We build garden machines under contract for several garden-tool labels, and they are asking for a robotic lawn mower for private gardens.
We have our own moulding, pressing, machining and assembly lines and a toolroom. Outside suppliers cover castings, sheet metal, rubber, springs, electronics, motors, batteries and standard parts.

1. Volume: 20,000 a year.
2. It keeps lawns of up to 800 m² cut without attention, inside a boundary wire already laid. It comes home in rain and is set by phone over Wi-Fi or Bluetooth.
3. It cuts a swath at least 160 mm wide and leaves the clippings. Cutting height runs from 25 to 50 mm or more, in steps of 6 mm at most, set and read by hand without tools.
4. It travels at 0.3 m/s or faster, climbs 20° of grass and turns on the spot.
5. It runs on 20 V, draws 45 W on average, works for two hours and recharges within two more.
6. It docks nose first on our charging station. That has a tongue 26 mm thick with a contact on each flank, centred 108 mm above the ground, and gives 3.3 A at up to 21.2 V.
7. It fits within 600 x 400 x 250 mm, weighs no more than 8.5 kg and can be carried in one hand.
8. It feels a collision from any side. A stop control works with 30 N or less anywhere on its top. The blades stand still within 2 s of a stop or a lift. EN 50636-2-107 applies.
9. It lives outdoors all season and is hosed down: IPX5.
10. Blades, wheels and battery are changed with hand tools, without opening the electronics.

# The design

**1. What the slope and the lawn ask for**

I design for 7.4 kg. On 20° the weight pulls back with 7.4 × 9.81 × sin 20° = 25 N. Rolling through grass, taken as 0.15 of the load, adds 10 N. On wheels of 96 mm radius that is 35 × 0.096 / 2 = 1.7 N m each.

At 0.35 m/s and a 180 mm swath the mower sweeps 227 m² an hour. With two hours of mowing in every four, it sweeps about 2,700 m² a day. That is over three times the largest lawn, which leaves room for the overlap of a random path.

**2. Two driven wheels behind, two casters in front**

Steered front wheels would need a linkage and a steering motor, and at ordinary steering angles still could not turn on the spot. Two driven rear wheels steer by their difference in speed, and the casters follow. The cutting disc hangs between them, 165 mm ahead of the drive axle.

The battery sits 56 mm behind the axle, to load the driven wheels. I estimate the centre of mass at about 85 mm ahead of the axle and 105 mm up. Uphill, the wheels then need a grip of roughly 0.6 of their load. Two staggered rows of 24 spikes on a soft tyre are there to find it.

**3. Wheel drives that keep water out**

- **Motor:** a bought 42 mm brushless gearmotor, 139:1, gives 2.5 N m rated and 4.5 N m peak against the 1.7 N m needed. It turns at 209°/s, which is 0.35 m/s.
- **Bearing:** the wheel's middle overhangs the outer 608 bearing by 27.5 mm. With the whole mower on one wheel, the 8 mm shaft sees 73 × 27.5 / 50 = 40 MPa.
- **Hub:** at peak torque the shaft's flat presses with a mean of about 55 MPa, too much for a PP wheel. A sintered stainless hub takes the flat and passes the torque on through a 17 mm hexagon, at about 3 MPa.
- **Seal:** a PA6-GF30 mount carries bearing and lip seal, and closes the tub's side with an O-ring.

**4. Small swinging blades**

A rigid steel bar of 180 x 20 x 2 mm weighs 56 g and holds over 6 J at 2,800 rpm. A swinging blade of 2.4 g holds about 0.5 J and folds back from a stone. Three of them turn on a PA6-GF30 disc, on pivots at 61.5 mm radius, and reach 90 mm. The motor drives the disc directly: 0.15 N m at 2,800 rpm is 44 W.

The guard's inner wall stands about 7 mm outside the blade tips. It is open in front to let grass in, has a comb behind, down to 50 mm above the ground, and has flank shields down to 16 mm. Shields that ended at 24 mm would leave the blades 4 mm below them at the lowest cut; these reach 4 mm below the blades.

**5. All cutting heights within one turn of a dial**

A single-start screw of 3 mm pitch would need 13 turns for 40 mm, and no pointer could show the height. The motor also occupies the centre, where the dial belongs. So the dial turns a five-start screw of 15 mm lead, 72 mm further ahead, through gears of 72 and 24 teeth. One dial turn is worth 45 mm, and 20 to 60 mm takes 320°. Nine detents give steps of 5 mm.

The nut lifts an acetal cup that slides on two 8 mm rods. It pushes 65 mm from the rods' plane. At a friction of 0.15 the bores jam if shorter than 2 × 0.15 × 65 = 20 mm, so I make them 38 mm long. The cup can ride up another 6 mm over a bump.

Such a steep screw runs back. About 1 kg of cutter puts 10 × 45 / 2π = 72 N mm on the dial. A sprung ball at 44 mm radius holds about 200 N mm before friction, which should about double it.

**6. A floating shell feels the bump**

A front bumper with switches would miss knocks from side and rear. Instead, the whole shell stands on four springs in rubber sleeves, with ball joints on top. It gives 9.6 mm to the rear, where it lands on two horns of the tub, and about 5 mm the other ways. Magnets at nose and tail move over sensors on the boards and tell the direction.

The shell only snaps onto its ball joints. Lifted by it, the mower could fall on a foot, so two tethers of 1.5 mm steel rope tie it to the tub. Each spans 21 mm with 40 mm of rope: a bump leaves it slack, and a lifted shell pulls it taut after about 33 mm. The mower then hangs tail low with its nose against the shell, and the tethers carry 73 × 231 / 161 = 105 N. Such a rope holds over 1 kN.

**7. Stop, lift and dock**

The stop button's pin lies ahead of the whole button, so a press anywhere on top turns it the same way. Its spring gives about 4.3 N when pressed, 44 mm from the pin. At the top's front edge, 9 mm from the pin, that takes 4.3 × 44 / 9 = 21 N plus friction. A magnet works the sensors through the closed lid.

Each caster stem drops 8 mm when the nose is lifted, and a sensor above its blind tower sees the magnet go. Resistors brake the blades in an estimated 1.5 s.

Two upright bronze leaves, 24 mm high, form a funnel 50 mm wide. They stand 22 mm apart at their crests, so the 26 mm tongue pushes each aside by 2 mm. Their height allows for uneven ground.

**8. One sealed tub**

Tub and lid hold all three boards. A 3.5 mm sponge cord, squeezed by a third, seals them under 14 screws. A bellows closes the opening round the moving cup, and a membrane vent evens out pressure. The battery has its own bay, shut below by a hatch with a gasket; its connector sits in the bay's roof.

Looms run in clips along the tub's sides. The cutter's lead has slack for its travel, and the console lead has a loop that lets the lid rise 100 mm before it is unplugged.

**9. Making it at 20,000 a year**

- **Injection moulded:** all our plastic pieces but the display window and the dial's label, which are die cut. PP-GF30 for tub, guard and handle; ABS for the lid; ASA for the sunlit covers; PP for lower shell and wheels; acetal where pieces slide.
- **Pressed in moulds:** rubber sleeves, sockets and bellows, and the silicone keys.
- **Stamped:** blades, clamp plate and contacts.
- **Cold headed:** caster stems and axles, blade screws and rain electrodes.
- **Rolled, then turned:** the height screw. The disc hub is turned from aluminium bar.
- **Bought:** motors, battery, bearings, rods, seals, tethers, magnets, display and standard screws. The three boards are soldered to our layout.

**10. Assembly**

1. Fit rods, battery connector, switch, USB socket and vent to the tub.
2. Build cup, nut and screw as one lift, and lower it onto the rods. Add motor, bellows, guard, upper guide and gears, with the nut in mid travel.
3. Fit the sealed wheel drives, then the casters from below.
4. Fit charging contacts, boards and looms.
5. Build the lid with keys, display and stop button. Lay the seal, screw the lid down with a tether under one screw on each side, and fit the dial.
6. Fit battery and hatch, handle, disc and wheels.
7. Screw down the sleeves, add springs and ball studs, and snap the shell on. Screw the tethers to it from below.

**11. Check against the brief**

The model below doesn't yet have the guard's front comb or the drive wheels' lift sensor. Both hold up its release.

| Need | Verdict |
|---|---|
| 20,000 a year | Moulded, pressed, stamped and headed pieces suit it; mould cycles and assembly time to be worked out |
| 800 m² | 2,700 m² swept a day; to be tested |
| Wire, rain, phone | Sensors and radio provided; to be tested |
| Swath, height | Met: 180 mm against 160; 20 to 60 mm against 25 to 50, in steps of 5 against 6 |
| Speed, turning | Turns on the spot. 0.35 m/s at 20 V may fall to 0.35 × 18 / 20 = 0.315 at 18 V, against 0.3, and lower near empty; the gearmotor's speed at the lowest pack voltage must be worked out |
| 20° slope | Torque met, 1.7 of 2.5 N m; grip on wet grass to be tested |
| 20 V, 45 W, two hours | Five cells of 3.6 V give 18 V × 5 Ah = 90 Wh; 90 / 45 = 2.0 h, with nothing to spare, so ageing calls for cells of over 2.5 Ah. The 45 W isn't shown: the blade motor alone gives 44 W at rated torque, so its mean load must be measured |
| Recharge | 5 Ah / 3.3 A = 1.5 h plus the taper; to be tested |
| Docking | Fits the tongue; contact life to be tested |
| Size, mass, carrying | Met: 530 x 360 x 225 mm within 600 x 400 x 250, 7.4 kg against 8.5; the rear handle's strength to be tested |
| Collision from any side | To be tested |
| Stop press | 21 N plus friction; to be tested |
| Blades still in 2 s | Missed for a lift at the tail alone: it leaves the casters loaded, and only the tilt sensor can notice it. The drive wheels need a lift sensor too, whose moving piece and seal are still to be worked out. Otherwise 1.5 s estimated; to be tested |
| EN 50636-2-107 | Missed while the guard is open in front; the rest to be tested |
| IPX5, all season outdoors | To be tested; the PP of lower shell and wheels must be a UV-stabilised grade |
| Service | Met: one screw a blade, one under each drive wheel's face, two at each caster and six in the hatch, all outside the sealed tub |

These weak spots stay open:

- The guard is open in front. A comb must close it ahead of the casters, which swing too near the blades to leave room behind them; its depth and gaps are still to be worked out. Comb and low flank shields may cost clean cutting, and the shields may scrape on humps. The safety test and a mowing trial must settle both.
- Behind the flanks the guard rises to a comb that ends 50 mm above the ground, so at the lowest cut the blades run 30 mm below it. Only distance keeps a foot off there: about 175 mm under the tub from the tail, and less from the side, ahead of the drive wheels. The safety test must settle this too; if it fails, the guard must reach lower there.
- There is no parking brake. Switched off on a slope, only gear drag holds the mower. Before release, both gearmotors must be shown to hold 1.5 N m at the wheel without current: 25 × 0.096 / 2 = 1.2 N m, and a quarter more for a mower parked askew.
- Only the detent holds the cutting height. It must be shown to hold with the cutter running, or get a stiffer spring.
- The two wheel motors' plugs are alike and can be swapped. As the motors are mirrored, the mower then drives backwards when it should go ahead. One must get another number of ways.
- Lifted by the shell, the mower drops about 33 mm at its tethers and 33 × 316 / 161 = 65 mm at its drive wheels, so it must be carried by the handle. A pull of 300 N on each tether must show that its boss on the shell holds.

design.py (build123d, millimetres) builds the pieces and their assembly, and ends with product, the parts list, where each made piece names the folder of its shop programs. Its other words: bodies: what moves as one, the first standing still; joins: how the copies of a body hold; joints: a tree, each at 0 in the pose drawn; holds_by: the pair that keeps a setting, or hand, or load; lifted: off the floor for this move; stops: copies that meet at the end of a range; loops: pins that close a linkage; couples: gears, screws, belts and cables; followers: pushed along until they touch; rolls: how it runs on the floor; springs: their two ends; cables: drawn only; order: each copy with the way it comes from, and how far; show: about six seconds of the product at work; along: threaded on before the wire is fixed; flexes: a piece that bends as the hinge; yearly: how many are made in a year; spec: the ratings, loads, sizes and flows of such a product; turn: leaves its place by turning; drives: what moves each axis; unit: two parts of one bought reducer or screw. Part 1 of 3:

FILE: design.py
import functools
import math

from build123d import *

# The nose points to -y, +x is the mower's left side, and the drive axle lies at y = 0.

# Shell. One row a rib, from nose to tail: crease of rim and wheel arch, foot of the flank, shoulder, crown, edge of the console; last, how softly the flank blends
RIBS = [((0, -385, 65), (0, -382, 75), (0, -381, 147), (0, -318, 183), (0, -272, 193), 0.1),
        ((28, -384, 65), (28, -381, 75), (27, -380, 146), (32, -317, 183), (30, -271, 193), 0.1),
        ((53, -380, 65), (52, -376, 75), (49, -376, 143), (60, -314, 182), (55, -266, 193), 0.1),
        ((76, -373, 65), (74, -369, 75), (66, -371, 141), (77, -311, 180), (70, -258, 194), 0.1),
        ((105, -358, 65), (102, -354, 75), (97, -355, 136), (93, -300, 178), (74, -248, 195), 0.1),
        ((135, -333, 65), (131, -330, 75), (126, -327, 133), (105, -284, 177), (75, -236, 196), 0.1),
        ((159, -298, 66), (155, -296, 76), (146, -291, 133), (114, -260, 178), (76, -222, 198), 0.1),
        ((173, -255, 68), (168, -254, 79), (157, -250, 137), (119, -230, 182), (76, -204, 200), 0.15),
        ((177, -208, 73), (171, -208, 85), (162, -208, 143), (121, -198, 187), (75, -184, 202), 0.2),
        ((177, -168, 87), (167, -172, 102), (158, -172, 150), (119, -168, 192), (72, -162, 204), 0.3),
        ((174, -139, 116), (156, -144, 136), (145, -144, 166), (111, -142, 199), (66, -138, 206), 0.35),
        ((171, -113, 157), (141, -116, 170), (128, -116, 189), (101, -114, 206), (58, -112, 209), 0.35),
        ((168, -79, 190), (132, -81, 195), (117, -81, 204), (93, -80, 212), (55, -80, 212), 0.35),
        ((167, -40, 207), (127, -40, 207), (111, -40, 211), (89, -40, 216), (55, -42, 215), 0.35),
        ((166, 2, 210), (123, 2, 210), (106, 2, 213), (86, -2, 218), (54, -10, 217), 0.35),
        ((163, 44, 199), (124, 42, 203), (103, 37, 212), (81, 25, 218), (50, 7, 218), 0.4),
        ((154, 82, 173), (128, 76, 186), (97, 63, 210), (70, 44, 219), (42, 14, 219), 0.45),
        ((133, 112, 148), (118, 103, 171), (83, 81, 208), (56, 54, 220), (32, 17, 220), 0.45),
        ((96, 134, 134), (89, 125, 169), (61, 93, 207), (39, 60, 220), (21, 18, 220), 0.45),
        ((48, 143, 130), (46, 136, 171), (32, 99, 206), (20, 62, 220), (10, 18, 220), 0.45),
        ((0, 144, 130), (0, 138, 171), (0, 100, 206), (0, 63, 220), (0, 18, 220), 0.45)]
SKIRT_Z, LIP_DRAFT, CREASE_RIB, BONNET_SUNK = 47, 3.5, 3, 13
SHELL_WALL, COVER_WALL, COVER_SEAT, SHELL_DEEP, SEAM_GAP = 2.8, 2.7, 3, 5, 0.5
ARCH = [(-109, SKIRT_Z), (-108.5, 80), (-107, 112), (-98, 146), (-76, 177), (-47, 196), (-14, 203), (16, 201), (46, 189), (76, 168), (103, 150), (130, 143), (170, 142)]
SEAM = [(0, -371, 152), (22, -371, 151), (39, -370, 148), (47, -374, 141), (54, -376, 133), (65, -373, 126), (83, -364, 122), (102, -349, 119), (122, -327, 119), (137, -304, 123), (146, -288, 124),
        (152, -275, 115), (158, -260, 105), (162, -243, 105), (166, -215, 110), (166, -193, 115), (163, -179, 124), (158, -164, 140), (146, -146, 160), (132, -124, 180), (123, -102, 194),
        (117, -72, 204), (112, -34, 210), (106, 8, 213), (100, 42, 211), (92, 63, 209), (75, 75, 209), (56, 77, 211), (48, 70, 215), (42, 62, 217), (24, 62, 217), (0, 62, 218)]
SEAM_EYE = (0, -130, 0)
SLOTS = [[(-180, 142), (-210, 138), (-211, 125), (-191, 128)], [(-218, 137), (-240, 134), (-238, 122), (-219, 124)], [(-248, 133), (-278, 129), (-263, 119), (-246, 121)]]
NOSE_OPENING, NOSE_FLARE = [(21, 89), (32, 119), (27, 129)], 25
REAR_LIP, REAR_LIP_Z, REAR_LIP_FALL = [(37, 63.5), (43, 74), (43, 92)], 220, 0.42  # it rises out of the shell in the notch of the cover
REAR_PANEL_W, REAR_PANEL_Y = 134, 115
COVER_POSTS = [(45, -358, 142), (138, -180, 156)]  # x, y, foot of the post
EAR_POSTS = [(101, -205, 178), (86, -5, 204)]  # these also hold the surround
PANEL_POSTS = [(40, 123, 170)]
CUP_FLOOR, EAR_GRIP, EAR_ROOTS = 2.2, 3.3, (89.7, 71.2)
# Console surround. One row a rib: outline and the cover's height there, height of the ledge, width of the shoulder, top and bottom edge of the recess
SURROUND = [((0, -305, 175), 5, 9, (0, -254), (0, -219)), ((32, -304, 175), 5, 9, (26, -254), (22, -219)), ((60, -300, 176), 5, 9, (48, -252), (42, -218)), ((78, -287, 182), 3, 8, (63, -244), (55, -213)),
            ((85, -262, 187.5), 1, 8, (71, -228), (62, -204)), ((88, -228, 192), 0.5, 9, (74, -208), (64, -192)), ((91, -188, 196), 0.5, 11, (75, -184), (65, -175)), ((90, -154, 199.5), 0.5, 11, (73, -160), (64, -158)),
            ((80, -128, 204.5), 0.2, 8, (65, -132), (59, -134)), ((71, -102, 209), 0, 4, (59, -104), (54, -106)), ((71, -66, 212.5), 0, 3, (59, -66), (54, -66)), ((72, -28, 215.5), 0, 3, (59, -28), (54, -28)),
            ((71, 4, 217.5), 0, 3, (58, 0), (54, -2)), ((62, 25, 218), 0, 3, (52, 17), (49, 14)), ((36, 32, 219.5), 0, 3, (32, 22), (30, 19)), ((0, 33, 219.5), 0, 3, (0, 23), (0, 20))]
APRON_Z, APRON_SLOPE, HEM_Z, HEM_SLOPE, RECESS_Z, SURROUND_WALL = 219.5, 0.075, 196, 0.12, 191, 2.2
GROOVE_PITCH, GROOVE_W, GROOVE_DEEP, GROOVE_ANGLE, GROOVE_END, APRON_SEAM_END, BADGE = 6, 2.4, 0.7, 40, -212, -232, [(49, -285), (44, -266)]
MOUNTS = [(131, -218, 84), (112, 80, 103)]  # x, y, foot of a shell mount
MOUNT_H, MOUNT_D, MOUNT_CUFF, MOUNT_FLOOR, MOUNT_LIP, MOUNT_LIP_D = 38, 19, 8, 2.5, 3, 11
MOUNT_SPIGOT, MOUNT_SEAT = (7, 2), 3  # the washer squeezes the sleeve's floor by a fifth, and the spring stands on it
MOUNT_SWING = (-9.5, 18)  # the shell gives way by 5 to the front and the sides, and by 9.6 to the rear
STUD_Z, STUD_BALL, STUD_NECK, SOCKET_D, SOCKET_THROAT, SOCKET_Z = 50, 11, 6.6, 15.5, 9, (45, 58)  # above the mount's foot
BUMP_MAGNETS = [(0, 41, 195), (0, -316, 153.5)]  # the seats of two ring magnets, at tail and nose

# Chassis
TUB = [(58, -334), (102, -290), (102, 34), (66, 102)]
TUB_R, WALL, RIM_Z, TRAY_Z, SUMP_Z, SUMP_Y = 20, 3, 138, 84, 50, -56
HORN, HORN_D = (62, -345.9), 10  # the shell's nose lands on two of these
GROOVE, GROOVE_DEPTH, FLANGE, CORD = 4.4, 6, 6.5, 3.5
LID_SCREWS = [(0, -345), (88, -320), (113, -260), (113, -155), (113, -48), (0, 113)]
HANDLE_SCREWS = [(100, 61), (84, 92)]
TETHER_FOOT, TETHER_HEAD, TETHER_T, TETHER_L = LID_SCREWS[3], (134, -155, 146), 1, 12.5  # a lid screw, the foot of a boss on the shell, and the eye that goes on each
LID_WALL, HOOD_Z, POD_Z, STEP_Z, STEP_W, STEP_Y = 2.5, 152, 186, 145, 36, -294  # the nose's magnet moves over the step
POD = [(44, -269), (77, -226), (77, -152), (61, -128), (61, 52)]
BAY_W, BAY_L, BAY_Y, BAY_Z = 100, 52, 56, 123
HATCH_SCREWS, HATCH_Z = [(28, BAY_Y - BAY_L / 2 - 9.5), (BAY_W / 2 + 9.5, BAY_Y), (28, BAY_Y + BAY_L / 2 + 9.5)], SUMP_Z - 2
GASKET, GASKET_OPENING, GASKET_T, PAD, PAD_T = (BAY_W + 11, BAY_L + 11, 9), (BAY_W + 1, BAY_L + 1, 5), 3, (60, 16, 3), 4.5  # closed-cell sponge, squeezed by a third
PACK, PACK_Z, CONNECTOR_Z = (98, 50, 72), SUMP_Z + 1, 131  # two rows of five upright cells, and 8 behind them for the protection board and the socket
PACK_PLUG_Y, PACK_KEY = BAY_Y + 19, (32, BAY_Y + PACK[1] / 2)
CONNECTOR_SCREWS = [(18, PACK_PLUG_Y)]
GUARD_SCREWS, RING_SCREWS = [(76, -207), (76, -123)], [(0, -224.5), (51.5, -195), (51.5, -135), (0, -105.5)]
HOLDER_SCREWS = [(22, -316)]
USB_AT, USB_FLAT, VENT_AT, SWITCH_AT, SWITCH_D, ROCKER_Z, ROCKER_SWING = (0, -26), 10.4, (55, -30), (-55, -30), 20, 1, 18
CONTACT_X, CONTACT_Y, CONTACT_Z, CONTACT_T, CONTACT_W = 32, -360, 108, 0.4, 24  # a contact's screw, and its strip
CONTACT_TAIL, CONTACT_LEGS, CONTACT_BENDS, CONTACT_R = 5, (10, 20.4, 2.3, 4), (50, 90, 96), 2.5
HOLDER_WALL, TERMINAL_T, CHEEK = 2.8, 0.8, [(CONTACT_X - 2.6, CONTACT_Y + 1.4), (CONTACT_X - 14.8, CONTACT_Y + 19.5)]
GROMMET = (43, TUB[0][1] + WALL / 2 + (RIM_Z - CONTACT_Z) * math.tan(math.radians(1)), CONTACT_Z)
LOOM_X, LOOM_Z, LOOM_CLIPS = 88, 104, (-232, -182, -148)
PILOT, CLEAR, BOSS, PILOT_DEPTH = 3.1, 4.4, 8.4, 11.5  # for 3.9 tapping screws
SMALL_PILOT, SMALL_CLEAR, SMALL_BOSS = 2.3, 3.2, 6.4  # for 2.9 tapping screws
HANDLE_Z, HANDLE_W, BAR_Y, BAR_Z = 100, 158, (126, 143), (88, 111)

# Boards: outline, height of the underside, screws and plugs
BOARD_T = 1.6
MAIN_BOARD, MAIN_Z, MAIN_SCREWS = [(80, -72), (80, 62)], 133, [(72, -66), (0, -67), (74, 32), (44, 54), (0, 42)]
FRONT_BOARD, FRONT_Z, FRONT_SCREWS = [(58, -322), (88, -292), (88, -266)], 127, [(52, -274), (40, -306)]
CONSOLE_BOARD, CONSOLE_Z, CONSOLE_SCREWS = [(45, -105), (45, 46)], 176, [(38, -92), (16, -56), (38, 30)]
POWER_PLUGS = {"J1": (0, 16, 4), "J7": (-50, -8, 3), "J10": (-24, 16, 2)}  # x, y, ways; only the plugs of the two wheels are alike
MAIN_PLUGS = {"J2": (36, -56, 8), "J3": (-36, -56, 8), "J4": (0, -56, 11), "J5": (52, -8, 10), "J6": (30, 24, 9), "J8": (-17, -8, 4)}
FRONT_PLUG, CONSOLE_PLUG, RAIN_PLUG = (71, -276, 10), (-5, 4, 9), (-30, -30, 2)
PLUG_PITCH, PLUG_DEEP, PLUG_H, POWER_PITCH, POWER_DEEP, POWER_H = 2.5, 5.8, 10, 3.96, 8.5, 16

# Console
PANEL = [(56, -228), (72, -206), (72, -150), (59, -120), (59, 25)]
BEAD, BEAD_W, BEAD_H = [(50, -54), (50, -116), (58, -152), (58, -190)], 3.6, 1.1  # along each side of the panel
PANEL_Z, WINDOW, WINDOW_Y, KEY_Y, KEY_PITCH, KEYS, KEY_D = 188.5, (44, 18), -93, -70, 14, 6, 9
MAT, KEY_WEB_D = (KEYS * KEY_PITCH + 6, 16), 11.6
PANE, PANE_T = (WINDOW[0] + 10, WINDOW[1] + 8, 3), 1
DIAL_SEAL_Z, DIAL_SEAT_Z, DIAL_STEM = 191.8, 202.5, (16, 6.8)  # the stem's flat lets the dial go on one way only
LABEL_D, LABEL_T = 54, 0.5
ELECTRODES, ELECTRODE_L, CLIP_Z = [(-49, -44), (-49, -35)], 12, 171.5
GUTTERS, GUTTER = [(26, -51.5), (22, 4)], (6, 3)  # inner ends, width and depth; they drain the stop button's plinth under the panel
DIAL_D, DIAL_Z, DIAL_TOP, FLUTES = 68, 189.5, 208, 48
PLINTH_Z, PLINTH_WALL, STOP_GAP, STOP_SILL_Z = 197.5, 2.2, 0.5, 199.9
STOP_PIVOT, STOP_SPRING_Y, STOP_SWING = (-52, 190), -8, 4  # the pivot lies ahead of the whole button, so that a press anywhere on its top trips it
STOP_FOOT, STOP_WAIST, STOP_TOP = [(36, -51), (30, 10)], [(23, -45), (28, 9)], [(20, -43), (24, 6)]
STOP_Z, STOP_EDGE, STOP_GROOVES, STOP_GROOVE_W, STOP_RIB_PITCH = 224, 2.5, (25, 25, 25, 25, 16, 8), 3.2, 5.5  # heights of the grooves, from the middle out
STOP_LUG_X, STOP_CRADLE_X, STOP_PIN, STOP_PIN_HOLE, STOP_MAGNET_Z = 1.5 * STOP_RIB_PITCH, 12.5, (3, 28), 3.2, POD_Z + 3.6
STOP_LUG_T, STOP_EYE_R, STOP_NECK, STOP_SHIFT = 2.8, 3.2, (-50.3, -43.5), 5  # the button drops through the plinth behind its place, and is shifted forward
STOP_HOOK, STOP_HOOK_Z = (-27, -23, -16), 191  # tip, throat and back of the two hooks that hold the button down against its spring

# Drive
AXLE_Z, WHEEL_X, WHEEL_W, RIM_R, TYRE_R, SPIKES, SPOKES = 96, 171, 34, 84, 89, 24, 5
DISH_Z, STAR_R, STAR_ROOT, STAR_TIP, STAR_BLEND, WHEEL_PHASE, HUB_AF, HUB_L = -11, 69.5, 30, 7.7, 6, 4, 17, 18
SEAT_X, SEAT_D, SEAT_SCREW = 112, 48, 24
GEAR_D, GEAR_L, GEAR_PCD, MOTOR_L, SHAFT_D, SHAFT_FLAT, RATIO = 42, 50, 35, 45, 8, 3, 139  # 42 mm planetary gearmotor
HUB_BORE = (SHAFT_D + 0.04, SHAFT_FLAT + 0.02)
CASTER_AT, TRAIL, CASTER_R, CASTER_W, CASTER_TOP, DROP = (76, -290), 18, 33, 30, 110, 8
FORK_GAP, FORK_LEG, AXLE_BORE, SWIVEL_D, SWIVEL_BORE, SWIVEL_SCREW_R = 16.9, 3.5, 5.9, 15.6, 8.1, 19
SEAT_608, SEAT_626 = (21.94, 11, 25), (18.92, 6)  # bored after moulding

# Cutter. Heights of the pieces that rise with the blades are measured from the blades
CUT_Y, CUT_Z, CUT_LOW, CUT_HIGH, YIELD = -165, 40, 20, 60, 6
BLADE, BLADE_HOLES, BLADE_HOLE, BLADE_BEVEL, PIVOT_R, DISC_R = (35, 18, 0.6), 21, 5.8, 20, 61.5, 72.5
DISC_HUB_D, DISC_HUB_Z, DISC_PCD, DISC_BORE, DISC_SPIGOT = 34, (7, 14), 23, 8, (14, 3)
DISC_SEAT, COLLAR_D = DISC_HUB_Z[0] - DISC_SPIGOT[1], 12  # an end screw draws the hub up against the collar of the motor's shaft
CUP_Z, CUP_FLOOR_Z, CUP_TOP, SPINDLE_D, SPINDLE_L, SPINDLE_PCD = 18, 20.8, 92, 57, 55, 44
CLAMP_D, CLAMP_BORE, CLAMP_HOLE, CLAMP_T, CLAMP_Z = 68, 26, 4.5, 1.5, 14.7
BELLOWS_T, BELLOWS_GAP, RIDGE = 1.6, 1.8, 0.6  # a ridge squeezes each flange of the bellows by a quarter
TOWER_R, TOWER_Z = 53.5, 103
GUARD_R, GUARD_Z = 101, 16
ROD, ROD_D, ROD_L, ROD_Z, ROD_SEAT, ROD_FLOAT = (64, 0), 8, 100, 80, 8.15, 1.2  # the rods stand in one plane with the spindle; the right one floats in slots
YOKE_Z, NUT_D, NUT_TOP, POST, POST_TOP, BUSH_Z, BUSH_BORE = (76, 80), 18, 96, (26, -65), 106, (68, 106), ROD_D + 0.2
MODULE, WHEEL_TEETH, PINION_TEETH, SCREW_D, PITCH, STARTS = 1.5, 72, 24, 12, 3, 5
LEAD = PITCH * STARTS  # the dial runs through all heights in 320 degrees, and clicks every 5 mm
SCREW_JOURNALS, SCREW_FLAT = (6, 8), 3
SCREW_R = MODULE * (WHEEL_TEETH + PINION_TEETH) / 2
SCREW_Z = (87, CUT_LOW + YOKE_Z[0], CUT_HIGH + NUT_TOP, 174.5, 182.5)  # foot, thread, journal, flat, top
STOP_WASHER_T = 1.6  # the nut stops on a washer at each end of the thread, so that a forced dial loads only the screw
SCREW_GROOVES = [(5, SCREW_Z[1] - STOP_WASHER_T - 0.8, 0.8), (7, SCREW_Z[2] + STOP_WASHER_T, 1)]  # diameter, lower side, width; DIN 6799
GUIDE_Z, GUIDE_LEGS, LEG_Z, GEAR_Z, GEAR_H = 171, [(30, -88), (42, 53)], 97, 174.5, 6.5
DETENT_R, DETENT_ANGLE, DETENTS, DETENT_HOLE, BALL_D = 44, 50, 9, 3.8, 5


SWIVEL_SCREWS = [(CASTER_AT[0] + u, CASTER_AT[1] + u) for u in (SWIVEL_SCREW_R / math.sqrt(2), -SWIVEL_SCREW_R / math.sqrt(2))]


def both(points):
    """The points and their mirror images on the mower's other side."""
    return [(side * p[0], *p[1:]) for p in points for side in ((1, -1) if p[0] else (1,))]


def polar(r, angle):
    return r * math.cos(math.radians(angle)), r * math.sin(math.radians(angle))


def plan(half, r=0, grow=0):
    """A symmetric outline from the corners of its left half."""
    with BuildSketch() as sketch:
        Polygon(*half, *[(-x, y) for x, y in half[::-1]], align=None)
        if r:
            fillet(sketch.vertices(), r)
        if grow:
            offset(amount=grow)
    return sketch.sketch


def oblong(w, l, r=0, at=(0, 0)):
    with BuildSketch() as sketch:
        with Locations(at):
            RectangleRounded(w, l, r) if r else Rectangle(w, l)
    return sketch.sketch


def slotted(d, travel):
    """A round that is drawn out along x."""
    with BuildSketch() as sketch:
        SlotCenterToCenter(travel, d)
    return sketch.sketch


def figure(*points, on=Plane.XZ):
    """A polygon on a plane: as a rule half a section (radius, height)."""
    return Face(Wire.make_polygon([on.from_local_coords(p) for p in points]))


def flatted(d, flat, sides=1):
    """A round with one or two flats, flat from its centre."""
    with BuildSketch() as sketch:
        Circle(d / 2)
        with PolarLocations(flat + d / 2, sides):
            Rectangle(d, d, mode=Mode.SUBTRACT)
    return sketch.sketch


def hexagon(across):
    with BuildSketch() as sketch:
        RegularPolygon(across / 2, 6, major_radius=False)
    return sketch.sketch


def block(sketch, z0, z1, draft=1.0):
    """The sketch drawn from z0 to z1, narrowing by the draft."""
    face = sketch.faces()[0]
    face = (face if face.normal_at().Z * (z1 - z0) > 0 else -face).translate((0, 0, z0))
    return Solid.extrude_taper(face, (0, 0, z1 - z0), draft) if draft else Solid.extrude(face, (0, 0, z1 - z0))


def post(d, z0, z1, draft=1.0):
    """A round post or hole of diameter d at z0, narrowing toward z1 by the draft."""
    foot, h = Plane((0, 0, z0), x_dir=(1, 0, 0), z_dir=(0, 0, z1 - z0)), abs(z1 - z0)
    return Solid.make_cone(d / 2, d / 2 - h * math.tan(math.radians(draft)), h, foot) if draft else Solid.make_cylinder(d / 2, h, foot)


def hole(d, z0, z1, draft=0.6, lead=0.4):
    """A hole from its mouth at z0, with a lead-in, narrowing by the draft."""
    way, end = math.copysign(lead, z1 - z0), d / 2 - (abs(z1 - z0) - lead) * math.tan(math.radians(draft))
    return Solid.revolve(figure((0, z0), (d / 2 + lead, z0), (d / 2, z0 + way), (end, z1), (0, z1)), 360, Axis.Z)


def rib(a, b, z0, z1, t=2.0):
    """A straight rib from a to b, t thick at its root z0."""
    middle, angle = ((a[0] + b[0]) / 2, (a[1] + b[1]) / 2, 0), math.degrees(math.atan2(b[1] - a[1], b[0] - a[0]))
    return block(oblong(math.dist(a, b), t), z0, z1, 0.6).rotate(Axis.Z, angle).translate(middle)


def ridge(r, z):
    """A sealing ridge under a face at z."""
    return Solid.revolve(figure((r - 0.8, z), (r - 0.5, z - RIDGE), (r + 0.5, z - RIDGE), (r + 0.8, z)), 360, Axis.Z)


def put(solid, places, mode=Mode.ADD):
    """Adds the feature to the piece at each place."""
    with Locations(*places):
        add(solid, mode=mode)


def cut(solid, places=((0, 0),)):
    put(solid, places, Mode.SUBTRACT)


def around(count, r=0, start=0):
    return [Rot(0, 0, start + 360 * k / count) * Pos(r, 0, 0) for k in range(count)]


# ---------------------------------------------------------------- sculpted surfaces

def ring(half):
    """A whole ring of points from its left half."""
    half = [Vector(p) for p in half]
    return half + [Vector(-p.X, p.Y, p.Z) for p in half[-2:0:-1]]


def outward(rail):
    """The level unit vectors that point out of a ring."""
    return [(rail[(i + 1) % len(rail)] - rail[i - 1]).cross(Vector(0, 0, 1)).normalized() for i in range(len(rail))]


def spans(points):
    """The cubic Bezier spans of the fair closed curve through a ring of points."""
    n = len(points)
    c = [p + (p * 2 - points[i - 1] - points[(i + 1) % n]) / 6 for i, p in enumerate(points)]
    knots = [(c[i - 1] + c[i] * 4 + c[(i + 1) % n]) / 6 for i in range(n)]
    return [[knots[i], (c[i] * 2 + c[(i + 1) % n]) / 3, (c[i] + c[(i + 1) % n] * 2) / 3, knots[(i + 1) % n]] for i in range(n)]


def curve(rail):
    return Wire([Edge.make_bezier(*span) for span in spans(rail)])


def sunk(rails, depth):
    """The rails moved depth into the material, mitred where they fold."""
    def normal(i, j, k):
        along = rails[j][(i + 1) % len(rails[j])] - rails[j][i - 1]
        return along.cross(rails[k + 1][i] - rails[k][i]).normalized()

    def move(i, j):
        a, b = normal(i, j, max(j - 1, 0)), normal(i, j, min(j, len(rails) - 2))
        return (a + b) * (-depth / (1 + a.dot(b)))
    return [[p + move(i, j) for i, p in enumerate(rail)] for j, rail in enumerate(rails)]


def between(a, b, shares):
    return [p + (q - p) * t for p, q, t in zip(a, b, shares if isinstance(shares, list) else [shares] * len(a))]


def band(*rails):
    """The faces of one band of a surface, from the spans of its two to four rails."""
    return [Face.make_bezier_surface([list(span) for span in column]) for column in zip(*rails)]


def sewn(faces):
    return Solid(Shell(faces)).fix()


@functools.cache
def skin(depth=0):
    """All that lies more than depth under the shell's outer face."""
    def hem(rail):
        return [Vector(p.X, p.Y, 30 - depth) + n * ((p.Z - 30 + depth) * math.tan(math.radians(LIP_DRAFT))) for p, n in zip(rail, outward(rail))]
    *rails, soft = zip(*RIBS)
    rails, soft = [ring(rail) for rail in rails], [*soft, *soft[-2:0:-1]]
    _, crease, flank, shoulder, crown, edge = sunk([hem(rails[0]), *rails], depth)
    rails = [hem(crease), crease, between(crease, flank, 0.8), between(flank, shoulder, [s / 5 for s in soft]), between(flank, shoulder, soft), between(flank, shoulder, 0.85),
             between(shoulder, crown, 0.05), between(shoulder, crown, 0.3), crown, edge, [Vector(p.X / 2, 0.8 * p.Y - 25, 226 - depth) for p in edge]]
    rails = [spans(rail) for rail in rails]
    for rail, share in zip(rails[6:10], (0.04, 0.24, 0.55, 1)):  # the middle of the bonnet lies sunk between two creases
        for i in range(CREASE_RIB):
            for k, fall in enumerate((1, 1, 0.65, 0) if i == CREASE_RIB - 1 else (1, 1, 1, 1)):
                rail[i][k] -= Vector(0, 0, BONNET_SUNK * share * fall)
                rail[-1 - i][3 - k] -= Vector(0, 0, BONNET_SUNK * share * fall)
    ends = [Face(Wire([Edge.make_bezier(*span) for span in rail])) for rail in (rails[0], rails[-1])]
    return sewn([face for a, b in ((0, 1), (1, 4), (4, 7), (7, 9), (9, 10)) for face in band(*rails[a:b + 1])] + ends)


def bonnet(lift):
    """All that lies inside the cover's seam: a cone, so that the seam's faces have draft."""
    eye = Vector(SEAM_EYE)
    return Solid.make_loft([Vertex(eye), curve([eye + (p - eye) * 1.4 for p in ring(SEAM)]), Vertex(eye + Vector(0, 0, 900))], ruled=True).translate((0, 0, lift))


def tailgate(grow):
    """All that lies inside the rear panel's seam."""
    return block(oblong(REAR_PANEL_W + 2 * grow, 90 + 2 * grow, 16 + grow, (0, REAR_PANEL_Y + 45)), 200, 120, 6)


def rear_lip(depth):
    """All that lies more than depth under the lip behind the cover."""
    top = Plane((0, REAR_LIP[0][1], REAR_LIP_Z - depth), x_dir=(1, 0, 0), z_dir=(0, REAR_LIP_FALL, 1))
    return block(plan(REAR_LIP, 4, 1.2 - depth), 200, REAR_LIP_Z + 1, 5).split(top, Keep.BOTTOM)


def under_rim():
    """All that lies under the shell's rim and wheel arches, but for the room in the middle."""
    with BuildPart() as cutter:
        with BuildSketch(Plane.YZ):
            with BuildLine():
                Spline(*ARCH)
                Polyline(ARCH[-1], (ARCH[-1][0], 0), (-420, 0), (-420, SKIRT_Z), ARCH[0])
            make_face()
        extrude(amount=200, both=True)
        cut(block(plan([(140, -105), (140, 60), (126, 94), (60, 100)]), 0, 230, 0))
    return cutter.part


def surround_rail(inset, height):
    """A ring inset from the surround's outline; inset and height are functions of the rib."""
    rows = [*SURROUND, *SURROUND[-2:0:-1]]
    outline = ring([(*row[0][:2], 0) for row in SURROUND])
    flat = [p - n * inset(row) for p, n, row in zip(outline, outward(outline), rows)]
    return [Vector(p.X, p.Y, height(p, row)) for p, row in zip(flat, rows)]


def console_opening():
    return Solid.extrude(Face(curve(surround_rail(lambda row: -1, lambda p, row: 160))), (0, 0, 80))


def trim_room(posts):
    """The room under a trim panel, less its screw posts."""
    with BuildPart() as room:
        add(skin(COVER_WALL))
        add([post(6.8, 0, 30, -0.7).translate(at) for at in both(posts)], mode=Mode.SUBTRACT)
    return room.part


# ---------------------------------------------------------------- shell

def make_lower_shell():
    cups = both(COVER_POSTS + EAR_POSTS + PANEL_POSTS)
    with BuildPart() as socket:  # takes a ball socket, up to a cross rib
        add(post(SOCKET_D + 4.4, SOCKET_Z[0] + 1, 110, -0.6))
    with BuildPart() as pocket:
        add(post(SOCKET_D + 0.1, SOCKET_Z[0] + 1, 110, 0.6))
        cut(block(oblong(30, 1.4), SOCKET_Z[1], 111, -0.5))
    with BuildPart() as anchor:  # takes a tether's screw
        add([post(BOSS, 0, 45, -0.6), rib((-14, 0), (14, 0), 45, 8, 2.4)])
        cut(hole(PILOT, 0, 14))
    with BuildPart() as room:
        add(skin(SHELL_WALL))
        add([bonnet(-6), tailgate(3)], mode=Mode.SUBTRACT)
        add([skin(SHELL_DEEP), rear_lip(SHELL_WALL)])
        add([*(post(12.4, -CUP_FLOOR, 30, -1).translate(at) for at in cups), *(socket.part.cut(pocket.part).translate(at) for at in both(MOUNTS)),
             *(post(SMALL_BOSS, 0, 30, -0.6).cut(hole(SMALL_PILOT, 0, deep)).translate(at) for at, deep in zip(BUMP_MAGNETS, (19, 11))),
             *(anchor.part.translate(at) for at in both([TETHER_HEAD]))], mode=Mode.SUBTRACT)
    with BuildPart() as seats:  # the cover and the rear panel lie flush in these
        add([bonnet(0), tailgate(0)])
        add(skin(COVER_SEAT), mode=Mode.SUBTRACT)
    with BuildPart() as shell:
        add([skin(), rear_lip(0)])
        add([under_rim(), console_opening()], mode=Mode.SUBTRACT)
        add(seats.part, mode=Mode.SUBTRACT)
        add(room.part, mode=Mode.SUBTRACT)
        cut(post(8.2, 0, 22, -1).fuse(post(4, 0, -CUP_FLOOR - 1, 0)), cups)
        add(block(plan(NOSE_OPENING, 3), 365, 377, 0).fuse(block(plan(NOSE_OPENING, 3), 377, 390, -NOSE_FLARE)).rotate(Axis.X, 90), mode=Mode.SUBTRACT)
    return shell.part


def make_upper_cover():
    with BuildPart() as cover:
        add(skin())
        add(bonnet(SEAM_GAP * 1.6), mode=Mode.INTERSECT)
        add(console_opening(), mode=Mode.SUBTRACT)
        add(trim_room(COVER_POSTS + EAR_POSTS), mode=Mode.SUBTRACT)
        cut(hole(2.8, 0, 8.5), both(COVER_POSTS + EAR_POSTS))
        for side in (1, -1):
            with BuildSketch(Plane.YZ.offset(side * 135)) as slots:
                for slot in SLOTS:
                    Polygon(*slot, align=None)
                fillet(slots.vertices(), 1)
            extrude(amount=40, dir=(side, 0, 0), mode=Mode.SUBTRACT)
    return cover.part


def make_rear_panel():
    with BuildPart() as panel:
        add(skin())
        add(tailgate(-SEAM_GAP), mode=Mode.INTERSECT)
        add(under_rim(), mode=Mode.SUBTRACT)
        add(trim_room(PANEL_POSTS), mode=Mode.SUBTRACT)
        cut(hole(2.8, 0, 8.5), both(PANEL_POSTS))
    return panel.part


def make_console_surround():
    t = SURROUND_WALL
    top, hem = (lambda p: APRON_Z + APRON_SLOPE * p.Y), (lambda p: HEM_Z + HEM_SLOPE * p.Y)
    lip, foot = (ring([(*row[k], 0) for row in SURROUND]) for k in (3, 4))

    def recess(share, out, height):
        flat = [p + n * out for p, n in zip(between(lip, foot, share), outward(lip))]
        return [Vector(p.X, p.Y, height(p)) for p in flat]
    outside = [surround_rail(lambda r: -0.5, lambda p, r: hem(p)), surround_rail(lambda r: 0, lambda p, r: r[0][2] + 0.5), surround_rail(lambda r: 0.5 + 0.8 * r[1], lambda p, r: r[0][2] + 1 + r[1]),
               surround_rail(lambda r: 0.55 * r[2], lambda p, r: top(p) - 0.1 * r[2]), surround_rail(lambda r: r[2], lambda p, r: top(p))]
    inside = [surround_rail(lambda r: t - 0.5, lambda p, r: hem(p)), surround_rail(lambda r: t, lambda p, r: r[0][2] - 2), surround_rail(lambda r: t + 0.4 + 0.8 * r[1], lambda p, r: r[0][2] + r[1] - 1.2),
              surround_rail(lambda r: 0.8 * r[2] + 1.2, lambda p, r: top(p) - t)]
    knee = lambda p: 0.55 * top(p) + 0.45 * RECESS_Z
    well = [recess(0, 0, top), recess(0.8, 0, knee), recess(1, 0, lambda p: RECESS_Z)]
    back = [recess(0, 1.5, lambda p: top(p) - t), recess(0.8, 1.9, lambda p: knee(p) - 1.6), recess(1, t, lambda p: RECESS_Z)]
    bands = [outside[:2], outside[1:3], outside[2:], inside[:2], inside[1:3], inside[2:], well[:2], well[1:], back[:2], back[1:]]
    flats = [(outside[-1], well[0]), (inside[-1], back[0]), (outside[0], inside[0]), (back[-1], well[-1])]
    rim = lambda inset: Face(curve(surround_rail(lambda r: r[2] + inset, lambda p, r: 0)))
    seam = (rim(0.4) - rim(1.4)) & oblong(200, 100, at=(0, APRON_SEAM_END - 50))
    with BuildSketch() as grooves:  # chevrons on the apron, round a plain badge
        with Locations(Pos(0, -262) * Rot(0, 0, GROOVE_ANGLE)), GridLocations(0, GROOVE_PITCH, 1, 17):
            Rectangle(260, GROOVE_W)
        add(oblong(100, 100, at=(50.8, GROOVE_END - 50)), mode=Mode.INTERSECT)
        add(rim(2.6), mode=Mode.INTERSECT)
        add([Face(curve(recess(0, 1.5, lambda p: 0))), *plan(BADGE, 1, 1.2).faces()], mode=Mode.SUBTRACT)
    apron = Plane((0, 0, APRON_Z - GROOVE_DEEP), x_dir=(1, 0, 0), z_dir=(0, -APRON_SLOPE, 1))
    grooves = [*seam.faces(), *plan(BADGE, 1).faces(), *(g for f in grooves.faces() if f.area > 5 for g in (f, f.mirror(Plane.YZ)))]
    with BuildPart() as surround:
        add(sewn([face for rails in bands for face in band(*map(spans, rails))] + [Face(curve(a), [curve(b)]) for a, b in flats]))
        add([Solid.extrude(f.translate((0, 0, HEM_Z - 20)), (0, 0, 50)).split(apron) for f in grooves], mode=Mode.SUBTRACT)
        for (x, y, z), (root,) in zip(both(EAR_POSTS), both([(x,) for x in EAR_ROOTS])):  # ears that the cover's screws clamp under the shell
            tip = x + math.copysign(7, x)
            ear = [(root, y - 8), (tip, y - 6.5), (tip, y + 6.5), (root, y + 8)]
            add(Solid.extrude(Face(Wire.make_polygon([(u, v, hem(Vector(u, v))) for u, v in ear])), (0, 0, 2.5)))
            put(post(12, hem(Vector(x, y)) + 1, z - CUP_FLOOR), [(x, y)])
            cut(post(7.6, -EAR_GRIP, -15, -1).fuse(post(4, 1, -EAR_GRIP, 0)), [(x, y, z - CUP_FLOOR)])
    return surround.part


def make_shell_mount():
    """A ribbed rubber sleeve round the mount's spring. Its floor is screwed to the chassis, and its lip is stretched by 30 % over the ball stud's barb."""
    r, pitch, spigot, lip, throat = MOUNT_D / 2, (MOUNT_H - MOUNT_CUFF - 6) / 4, MOUNT_SPIGOT[0] / 2, MOUNT_H - MOUNT_LIP, MOUNT_LIP_D / 2
    ribs = [p for k in range(4) for z in [MOUNT_CUFF + 1 + k * pitch] for p in ((r - 1, z + 0.5), (r + 1.5, z + pitch / 2 - 0.6), (r + 1.5, z + pitch / 2 + 0.6), (r - 1, z + pitch - 0.5))]
    with BuildPart() as mount:
        revolve(figure((spigot, 0), (r - 0.6, 0), (r + 0.2, 1), (r + 0.2, MOUNT_CUFF + 0.5), *ribs, (r, MOUNT_H - 4.5), (r, MOUNT_H), (throat + 0.6, MOUNT_H), (throat, MOUNT_H - 0.8), (throat, lip),
                       (6.9, lip), (6.5, MOUNT_FLOOR), (spigot, MOUNT_FLOOR)))
    return mount.part


def make_ball_stud():
    """It caps a mount's sleeve and spring, and carries the shell on its ball."""
    r, neck, seat, flange, groove = STUD_BALL / 2, STUD_NECK / 2, MOUNT_H - 5, MOUNT_H + 2.2, MOUNT_LIP_D / 2
    throat = STUD_Z - math.sqrt(r * r - neck * neck)
    with BuildPart() as stud:
        with BuildSketch(Plane.XZ):
            with BuildLine():
                Polyline((0, STUD_Z + r - 0.5), (0, STUD_Z + 2.5), (1.6, STUD_Z + 2.5), (1.8, MOUNT_H + 1), (3, MOUNT_H - 1), (3.2, seat - 5), (4.3, seat - 5), (4.7, seat - 4.4), (4.7, seat), (6.3, seat), (7.1, seat + 1.4),
                         (7.1, MOUNT_H - MOUNT_LIP), (groove, MOUNT_H - MOUNT_LIP), (groove, MOUNT_H), (MOUNT_D / 2, MOUNT_H), (MOUNT_D / 2, flange - 0.4), (neck + 1.5, flange), (neck, flange + 1.5), (neck, throat))
                pole = ThreePointArc((neck, throat), (r, STUD_Z), (math.sqrt(r - 0.25), STUD_Z + r - 0.5))
                Line(pole @ 1, (0, STUD_Z + r - 0.5))
            make_face()
        revolve()
    return stud.part


def make_ball_socket():
    r, (low, high) = SOCKET_D / 2 + 0.3, SOCKET_Z
    with BuildPart() as socket:
        revolve(figure((6.2, low), (r, low), (r, high - 1), (r - 0.8, high), (0, high), (0, STUD_Z), (SOCKET_THROAT / 2, STUD_Z), (SOCKET_THROAT / 2, low + 1.6)))
        with Locations((0, 0, STUD_Z)):
            Sphere(STUD_BALL / 2 + 0.05, mode=Mode.SUBTRACT)
    return socket.part


# ---------------------------------------------------------------- chassis

def tub_body(inset):
    with BuildPart() as body:
        add(block(plan(TUB, TUB_R, -inset), RIM_Z, SUMP_Z + inset))
        extrude(figure((-350, 40), (SUMP_Y + 4 + inset, 40), (SUMP_Y + inset, TRAY_Z + inset), (-350, TRAY_Z + inset), on=Plane.YZ), 120, both=True, mode=Mode.SUBTRACT)
    return body.part


def rim_plan():
    """The flange of tub and lid, with an ear for each screw."""
    with BuildSketch() as rim:
        add(plan(TUB, TUB_R, FLANGE))
        with Locations(*both(LID_SCREWS + HANDLE_SCREWS)):
            Circle(6)
    return rim.sketch


def pillar(at, z0, z1):
    """A hollow post for a board's screw, cored out from under the floor at z0."""
    put(post(10.2 + (z1 - z0) / 40, z0 + 1, z1 - 10, 0.7).fuse(post(SMALL_BOSS, z1 - 10, z1)), at)
    cut(post(5.6 + (z1 - z0) / 40, z0, z1 - 12.5, 0.7), at)
    cut(hole(SMALL_PILOT, z1, z1 - 9), at)


def rod_seats(mouth, end):
    """A round seat for the left guide rod, and a slot in which the right one finds the pitch of the carrier's bores."""
    lead = math.copysign(0.4, end - mouth)
    slot = block(slotted(ROD_SEAT, ROD_FLOAT), mouth, end, 0).fuse(block(slotted(ROD_SEAT + 0.8, ROD_FLOAT), mouth, mouth + lead, 45))
    return [hole(ROD_SEAT, mouth, end, 0).translate(ROD), slot.translate((-ROD[0], ROD[1]))]


def make_chassis_tub():
    floor, cutter = TRAY_Z + WALL, lambda points: [(x, y + CUT_Y) for x, y in both(points)]
    with BuildPart() as seat:  # for a motor mount, on the tub's side
        add(post(SEAT_D + 7.6, -12.5, 0))
        put(post(BOSS + 0.4, -12.5, 0), [(u * SEAT_SCREW, v * SEAT_SCREW) for u in (1, -1) for v in (1, -1)])
        put(rib((SEAT_D / 2 + 2, 0), (SEAT_SCREW * 1.3, 0), -12.5, -1), around(4, start=45))
    sides = [Pos(side * SEAT_X, 0, AXLE_Z) * Rot(0, side * 90, 0) for side in (1, -1)]
    with BuildPart() as tub:
        add(tub_body(0))
        add(block(plan(TUB, TUB_R, FLANGE), RIM_Z, RIM_Z - GROOVE_DEPTH - 2.5))
        add(block(rim_plan(), RIM_Z, RIM_Z - WALL, 0))
        put(post(BOSS, RIM_Z - 1, RIM_Z - 14), both(LID_SCREWS))
        put(post(BOSS, RIM_Z - 1, HANDLE_Z + 12, 0.6), both(HANDLE_SCREWS))
        add([rib((x, y), (x - math.copysign(11, x), y - 5.8), RIM_Z - 1, HANDLE_Z + 13, 2.6) for x, y in both(HANDLE_SCREWS)])
        put(seat.part, sides)
        for x, y in both([HORN]):
            add([post(HORN_D, RIM_Z, RIM_Z - 14).translate((x, y, 0)), rib((x, y), (x - 6, TUB[0][1] + 5), RIM_Z, RIM_Z - 12, 3.4)])
        cut(post(HORN_D - 5.4, RIM_Z, RIM_Z - 11), both([HORN]))
        add(tub_body(WALL), mode=Mode.SUBTRACT)
        cut(block(plan(TUB, TUB_R, GROOVE), RIM_Z, RIM_Z - GROOVE_DEPTH).cut(block(plan(TUB, TUB_R, -0.2), RIM_Z, RIM_Z - GROOVE_DEPTH, -1)))
        cut(hole(PILOT, RIM_Z, RIM_Z - PILOT_DEPTH), both(LID_SCREWS + HANDLE_SCREWS))
        cut(hole(PILOT, HANDLE_Z + 12, HANDLE_Z + 12 + PILOT_DEPTH), both(HANDLE_SCREWS))
        cut(post(SEAT_D + 0.3, 0, -16, 0.6).fuse(post(SEAT_D + 5, 0, -1.5, 0)).rotate(Axis.Z, 90), sides)
        cut(hole(PILOT, 0, -11), [side * Pos(u * SEAT_SCREW, v * SEAT_SCREW) for side in sides for u in (1, -1) for v in (1, -1)])
        # battery bay, open below; it narrows to 0.25 round the pack, and a key lets that in one way only
        add(block(oblong(BAY_W + 2 * WALL, BAY_L + 2 * WALL, 8, (0, BAY_Y)), SUMP_Z + 1, BAY_Z + WALL, 0.6))
        cut(block(oblong(BAY_W, BAY_L, 5, (0, BAY_Y)), SUMP_Z, BAY_Z, 0.6))
        add(block(oblong(3.4, 5, at=PACK_KEY), BAY_Z, SUMP_Z + 4, 0.6))
        cut(block(oblong(24.4, 8.4, 1, (0, PACK_PLUG_Y)), BAY_Z, BAY_Z + WALL, 0))
        put(post(SMALL_BOSS, BAY_Z + WALL, CONNECTOR_Z), both(CONNECTOR_SCREWS))
        cut(hole(SMALL_PILOT, CONNECTOR_Z, BAY_Z + 1.2), both(CONNECTOR_SCREWS))
        put(post(BOSS, SUMP_Z + 1, SUMP_Z + 13), both(HATCH_SCREWS))
        cut(hole(PILOT, SUMP_Z, SUMP_Z + 10.5), both(HATCH_SCREWS))
        cut(block(flatted(22.3, USB_FLAT + 0.15), SUMP_Z, SUMP_Z + WALL, 0), [USB_AT])
        cut(post(SWITCH_D + 0.2, SUMP_Z, SUMP_Z + WALL, 0), [SWITCH_AT])
        cut(post(12.2, SUMP_Z, SUMP_Z + WALL, 0), [VENT_AT])
        # tower for the bellows, and the seats of the height gear
        put(post(2 * (TOWER_R + WALL), TRAY_Z + 1, TOWER_Z + WALL), [(0, CUT_Y)])
        put(post(SMALL_BOSS, floor, TRAY_Z + 9.5), both(RING_SCREWS))
        cut(post(2 * TOWER_R, TRAY_Z, TOWER_Z).fuse(post(72, TOWER_Z, TOWER_Z + WALL, 0)), [(0, CUT_Y)])
        put(ridge(50, TOWER_Z), [(0, CUT_Y)])
        cut(hole(SMALL_PILOT, TRAY_Z, TRAY_Z + 7.5), both(RING_SCREWS))
        put(post(14, TRAY_Z, ROD_Z - 2.2), cutter([ROD]))
        cut(rod_seats(floor, ROD_Z), [(0, CUT_Y)])
        thrust = SCREW_GROOVES[0][1] + 0.1  # the screw's lower clip runs here
        put(post(12, floor, thrust), [(0, CUT_Y - SCREW_R)])
        cut(hole(SCREW_JOURNALS[0] + 0.3, thrust, floor - 0.5), [(0, CUT_Y - SCREW_R)])
        put(post(BOSS, floor, LEG_Z), cutter(GUIDE_LEGS) + both(GUARD_SCREWS + HOLDER_SCREWS + SWIVEL_SCREWS))
        cut(hole(PILOT, LEG_Z, LEG_Z - 11), cutter(GUIDE_LEGS))
        cut(hole(PILOT, TRAY_Z, TRAY_Z + 11), both(GUARD_SCREWS + HOLDER_SCREWS + SWIVEL_SCREWS))
        # caster towers, shut at the top; the lift sensors read the stems' magnets through them
        put(post(21.6, floor, FRONT_Z - 0.7, 0.6), both([CASTER_AT]))
        put(rib((9.5, 0), (17, 0), floor, CASTER_TOP - 6), [Pos(x, y) * Rot(0, 0, angle) for x, y in both([CASTER_AT]) for angle in (90, math.copysign(90, x) + 90)])
        cut(hole(SWIVEL_D + 0.25, TRAY_Z, FRONT_Z - 2.4), both([CASTER_AT]))
        # posts of the boards, floor ribs, loom clips and the holes of the charging leads
        pillar(both(FRONT_SCREWS), TRAY_Z, FRONT_Z)
        pillar(both(MAIN_SCREWS[:2]), TRAY_Z, MAIN_Z)
        pillar(both(MAIN_SCREWS[2:3]), SUMP_Z, MAIN_Z)
        put(post(SMALL_BOSS, BAY_Z + WALL, MAIN_Z), both(MAIN_SCREWS[3:]))
        cut(hole(SMALL_PILOT, MAIN_Z, MAIN_Z - 8.5), both(MAIN_SCREWS[3:]))
        for y in LOOM_CLIPS:
            reach = math.sqrt(max((TOWER_R + 1.5) ** 2 - (y - CUT_Y) ** 2, 0)) or 66
            for side in (1, -1):
                add([rib((side * reach, y), (side * 100, y), floor, LOOM_Z - 3), *(rib((side * (LOOM_X + u), y), (side * (LOOM_X + u + 4), y), LOOM_Z - 3, LOOM_Z + 4, 1.6) for u in (-7, 3))])
        cut(post(7, -3, 3, 0).rotate(Axis.X, 90), both([GROMMET]))
    return tub.part


def key_places():
    return [((k - (KEYS - 1) / 2) * KEY_PITCH, KEY_Y) for k in range(KEYS)]


def lid_body(inset):
    with BuildPart() as body:
        add(block(plan(TUB, TUB_R, 1 - inset), RIM_Z, HOOD_Z - inset, 3))
        fillet(body.faces().sort_by(Axis.Z)[-1].edges(), 6 - inset)
        add(block(plan(POD, 14, -inset), HOOD_Z - 4, POD_Z - inset, 1.5))
        cut(block(oblong(STEP_W + 2 * inset, 60 + 2 * inset, 8 + inset, (0, STEP_Y - 30)), HOOD_Z + 1, STEP_Z - inset, 3))
        for side in (1, -1):
            for x, y in GUTTERS:
                cut(block(oblong(50 + 2 * inset, GUTTER[0] + 2 * inset, 2 + inset, (side * (x + 25), y)), POD_Z + 1, POD_Z - GUTTER[1] - 0.8 * inset, 3))
    return body.part

def make_chassis_lid():
    ceiling = POD_Z - LID_WALL
    with BuildPart() as lid:
        add(lid_body(0))
        add(block(rim_plan(), RIM_Z, RIM_Z + WALL, 0))
        add(lid_body(LID_WALL), mode=Mode.SUBTRACT)
        tongue = RIM_Z - GROOVE_DEPTH + 2.4  # squeezes the sponge cord by a third
        add(block(plan(TUB, TUB_R, 3.4), RIM_Z, tongue, 3).cut(block(plan(TUB, TUB_R, 0.8), RIM_Z, tongue, -3)))
        cut(post(CLEAR, RIM_Z, RIM_Z + WALL, 0), both(LID_SCREWS + HANDLE_SCREWS))
        add([rib((side * 78, y), (side * 98, y), HOOD_Z - 2, HOOD_Z - 7, 1.6) for side in (1, -1) for y in (-220, -165, -110)])
        put(post(25.4, POD_Z, POD_Z + 7.4), [(0, CUT_Y)])  # the dial's O-ring runs in this collar
        cut(turned((0, ceiling), (11, ceiling), (10.15, ceiling + 2.4), (10.15, POD_Z + 7.4), (0, POD_Z + 7.4)), [(0, CUT_Y)])  # the ring enters from below, on a cone of 20 degrees
        put(post(6, ceiling, GEAR_Z + GEAR_H + 0.3), [Pos(0, CUT_Y) * Pos(*polar(DETENT_R + 7, DETENT_ANGLE))])  # keeps the dial gear down on its detent
        cut(block(oblong(*WINDOW, 2, (0, WINDOW_Y)), ceiling, POD_Z, 0))
        cut(post(KEY_WEB_D, ceiling, POD_Z, 0), key_places())
        cut(post(3.1, ceiling, POD_Z, 0), ELECTRODES)
        put(post(SMALL_BOSS, ceiling, CONSOLE_Z + BOARD_T), both(CONSOLE_SCREWS))
        cut(hole(SMALL_PILOT, CONSOLE_Z + BOARD_T, ceiling + 1.2), both(CONSOLE_SCREWS))
        put(block(oblong(2.4, 2.9), POD_Z, STOP_PIVOT[1] - 1.6), both([(STOP_CRADLE_X, STOP_PIVOT[0])]))
        put(block(oblong(2, 6), POD_Z, STOP_PIVOT[1] + 2), both([(STOP_PIN[1] / 2 + 1.2, STOP_PIVOT[0])]))  # these keep the pin from walking
        put(rib((6.7, 0), (8.7, 0), POD_Z, POD_Z + 1.5, 2.4), [Pos(0, STOP_SPRING_Y) * p for p in around(4, start=45)])  # these centre the spring, and let water by
    return lid.part


def make_lid_seal():
    path = plan(TUB, TUB_R, (GROOVE - 0.2) / 2).wire()
    with BuildPart() as seal:
        with BuildSketch(Plane(path @ 0, z_dir=path % 0)):
            Circle(CORD / 2)
        sweep(path=path)
    return seal.part


def make_battery_hatch():
    outline = oblong(BAY_W + 30, BAY_L + 30, 9, (0, BAY_Y))
    with BuildPart() as hatch:
        add(block(outline, HATCH_Z, HATCH_Z - WALL))
        add(block(outline, HATCH_Z, SUMP_Z).cut(block(oblong(BAY_W + 25, BAY_L + 25, 6.5, (0, BAY_Y)), HATCH_Z, SUMP_Z, -1)))
        put(post(7.6, HATCH_Z, SUMP_Z), both(HATCH_SCREWS))
        cut(post(CLEAR, HATCH_Z - WALL, SUMP_Z, -1), both(HATCH_SCREWS))
    return hatch.part


def make_hatch_gasket():
    with BuildPart() as gasket:
        with BuildSketch():
            RectangleRounded(*GASKET)
            RectangleRounded(*GASKET_OPENING, mode=Mode.SUBTRACT)
        extrude(amount=GASKET_T)
    return gasket.part


def make_battery_pad():
    with BuildPart() as pad:
        extrude(oblong(*PAD), PAD_T)
    return pad.part


def mount_socket(at):
    """Takes the lower cuff of a shell mount, and the screw that clamps its floor."""
    d, high = MOUNT_SPIGOT
    put(post(MOUNT_D + 5, 0, MOUNT_CUFF).cut(post(MOUNT_D + 0.1, MOUNT_CUFF, 0, 0.6)), at)
    put(post(d, 0, high).fuse(post(BOSS, 0, -12.5)), at)
    cut(hole(PILOT, high, -11), at)


def make_rear_handle():
    x, (front, rear), (low, high), top = HANDLE_W / 2, BAR_Y, BAR_Z, HANDLE_Z + WALL
    with BuildPart() as handle:
        with BuildSketch(Plane.XY.offset(HANDLE_Z)) as plate:
            add(plan([(90, 52), (108, 52), (126, 72), (126, 92), (x + 8, 106), (x, rear)]))
            add(plan([(95, 50), (69, 100), (62, front)]), mode=Mode.SUBTRACT)
            fillet(plate.vertices().filter_by(lambda v: v.Y > 60), 5)
        extrude(amount=WALL)
        add(block(oblong(HANDLE_W - 1, rear - front - 1, 5, (0, (front + rear) / 2)), top, high, 8))
        fillet(handle.faces().sort_by(Axis.Z)[-1].edges(), 3)
        cut(block(oblong(HANDLE_W - 7, rear - front - 6.5, 2.5, (0, (front + rear) / 2)), HANDLE_Z, high - WALL, 8))
        # a skirt and a comb of ribs under the bar, and a sloping arm at each end
        add(rib((-x + 4, rear - 1.7), (x - 4, rear - 1.7), HANDLE_Z, low, 2.6))
        for k in range(-4, 5):
            add([rib((k * 18.4, front + 0.6), (k * 18.4, rear - 1), HANDLE_Z, low + 1), rib((k * 18.4, front + 2.4), (k * 18.4, rear - 2.4), high - 2, HANDLE_Z, 2.2)])
        for side in (1, -1):
            with BuildPart(mode=Mode.PRIVATE) as arm:
                add(block(oblong(4.2, 36, 1, (side * (x - 4.5), 118)), top, 127, 1))
                extrude(figure((106, 127.5), (137, high - 3), (137, 130), on=Plane.YZ), 100, both=True, mode=Mode.SUBTRACT)
            add(arm.part.cut(block(oblong(HANDLE_W - 7, rear - front - 6.5, 2.5, (0, (front + rear) / 2)), HANDLE_Z, high - WALL, 8)))
            web = [(side * u, v) for u, v in (*HANDLE_SCREWS, (x - 4.5, 102.5))]  # from the arm to both screws
            add([rib(a, b, top - 1, HANDLE_Z + 11.5, 3) for a, b in zip(web, web[1:])])
        put(post(13.4, top, HANDLE_Z + 12), both(HANDLE_SCREWS))
        cut(post(8.6, HANDLE_Z, HANDLE_Z + 9).fuse(post(CLEAR, HANDLE_Z + 9, HANDLE_Z + 12, 0)), both(HANDLE_SCREWS))
        mount_socket(both(MOUNTS[1:]))
    return handle.part


def contact_seats():
    """Each leaf's tail stands on a ledge, round the hole of its screw."""
    with BuildPart() as seat:
        add([block(oblong(14, 4, at=(0, -2)), -CONTACT_W / 2 - 0.15, CONTACT_W / 2 + 2, 0), hole(SMALL_PILOT, 0, 10).rotate(Axis.X, -90)])
    return [seat.part.translate(at) for at in both([(CONTACT_X, CONTACT_Y, CONTACT_Z)])]


def tower_cores():
    core = block(figure((-2.2, 3.5), (1.3, 3.5), (1.3, 9.8), (-6.4, 9.8), on=Plane.XY), TRAY_Z - WALL, CONTACT_Z - 4, 0.6).translate((CONTACT_X, CONTACT_Y))
    return [core, core.mirror(Plane.YZ)]


def make_contact_holder():
    """Two towers carry the contacts; each leaf hooks round a cheek, which holds its preload and catches it before it can take a set."""
    front, back, top, outer = CONTACT_Y - 1.2, -309, CONTACT_Z + CONTACT_W / 2, CONTACT_X + 6.5
    with BuildPart() as tower:
        add(rib((CONTACT_X - CONTACT_LEGS[0] + CONTACT_TAIL, CONTACT_Y + 0.9), (outer, CONTACT_Y + 0.9), TRAY_Z, top, 4.2))
        add(rib(*CHEEK, TRAY_Z, top, HOLDER_WALL))
        add(rib((CONTACT_X, CONTACT_Y + 1), (CONTACT_X, CONTACT_Y + 12), TRAY_Z, CONTACT_Z + 3.2, SMALL_BOSS + 0.4))
        add(block(figure((-3, 2), (0, 2), (0, 12), (-9, 12), on=Plane.XY), TRAY_Z, CONTACT_Z - 1.2, 0.6).translate((CONTACT_X, CONTACT_Y)))
        add(rib((CONTACT_X, CONTACT_Y + 11), (CONTACT_X, -336), TRAY_Z, CONTACT_Z - 6, HOLDER_WALL))
    with BuildPart() as holder:
        add(block(oblong(2 * outer + 2, back - front + 1, 1, (0, (front - 1 + back) / 2)), TRAY_Z - WALL, TRAY_Z))
        add([tower.part, tower.part.mirror(Plane.YZ)])
        add(contact_seats() + tower_cores(), mode=Mode.SUBTRACT)
        cut(post(CLEAR, TRAY_Z, TRAY_Z - WALL, 0), both(HOLDER_SCREWS))
    return holder.part


def make_charging_contact():
    """An upright leaf, which runs along x from its screw. The two make a funnel, 50 wide at its mouth, for the dock's tongue; that is 26 thick, and presses each crest aside by 2 with 10 N."""
    with BuildPart() as contact:
        with BuildSketch(Plane.XZ):
            with BuildLine():
                end = Line((-CONTACT_TAIL, CONTACT_T / 2), (CONTACT_LEGS[0] - CONTACT_TAIL, CONTACT_T / 2))
                for angle, leg in zip(CONTACT_BENDS, CONTACT_LEGS[1:]):
                    arc = JernArc(end @ 1, end % 1, CONTACT_R + CONTACT_T / 2, angle)
                    end = Line(arc @ 1, arc @ 1 + (arc % 1) * leg)
            trace(line_width=CONTACT_T)
        extrude(amount=CONTACT_W / 2, both=True)
        cut(post(SMALL_CLEAR, 0, CONTACT_T, 0))
    return contact.part


def board(outline, screws):
    with BuildPart() as pcb:
        extrude(plan(outline, 3), BOARD_T, dir=(0, 0, 1))
        cut(post(SMALL_CLEAR, 0, BOARD_T, 0), both(screws))
    return pcb.part


def make_main_board():
    with BuildPart() as pcb:
        add(board(MAIN_BOARD, MAIN_SCREWS))
        for x, y, ways in POWER_PLUGS.values():
            with Locations((x, y)), GridLocations(POWER_PITCH, 0, ways, 1):
                add(post(1.7, 0, BOARD_T, 0), mode=Mode.SUBTRACT)
    return pcb.part


def make_front_board():
    return board(FRONT_BOARD, FRONT_SCREWS)


def make_console_board():
    return board(CONSOLE_BOARD, CONSOLE_SCREWS)
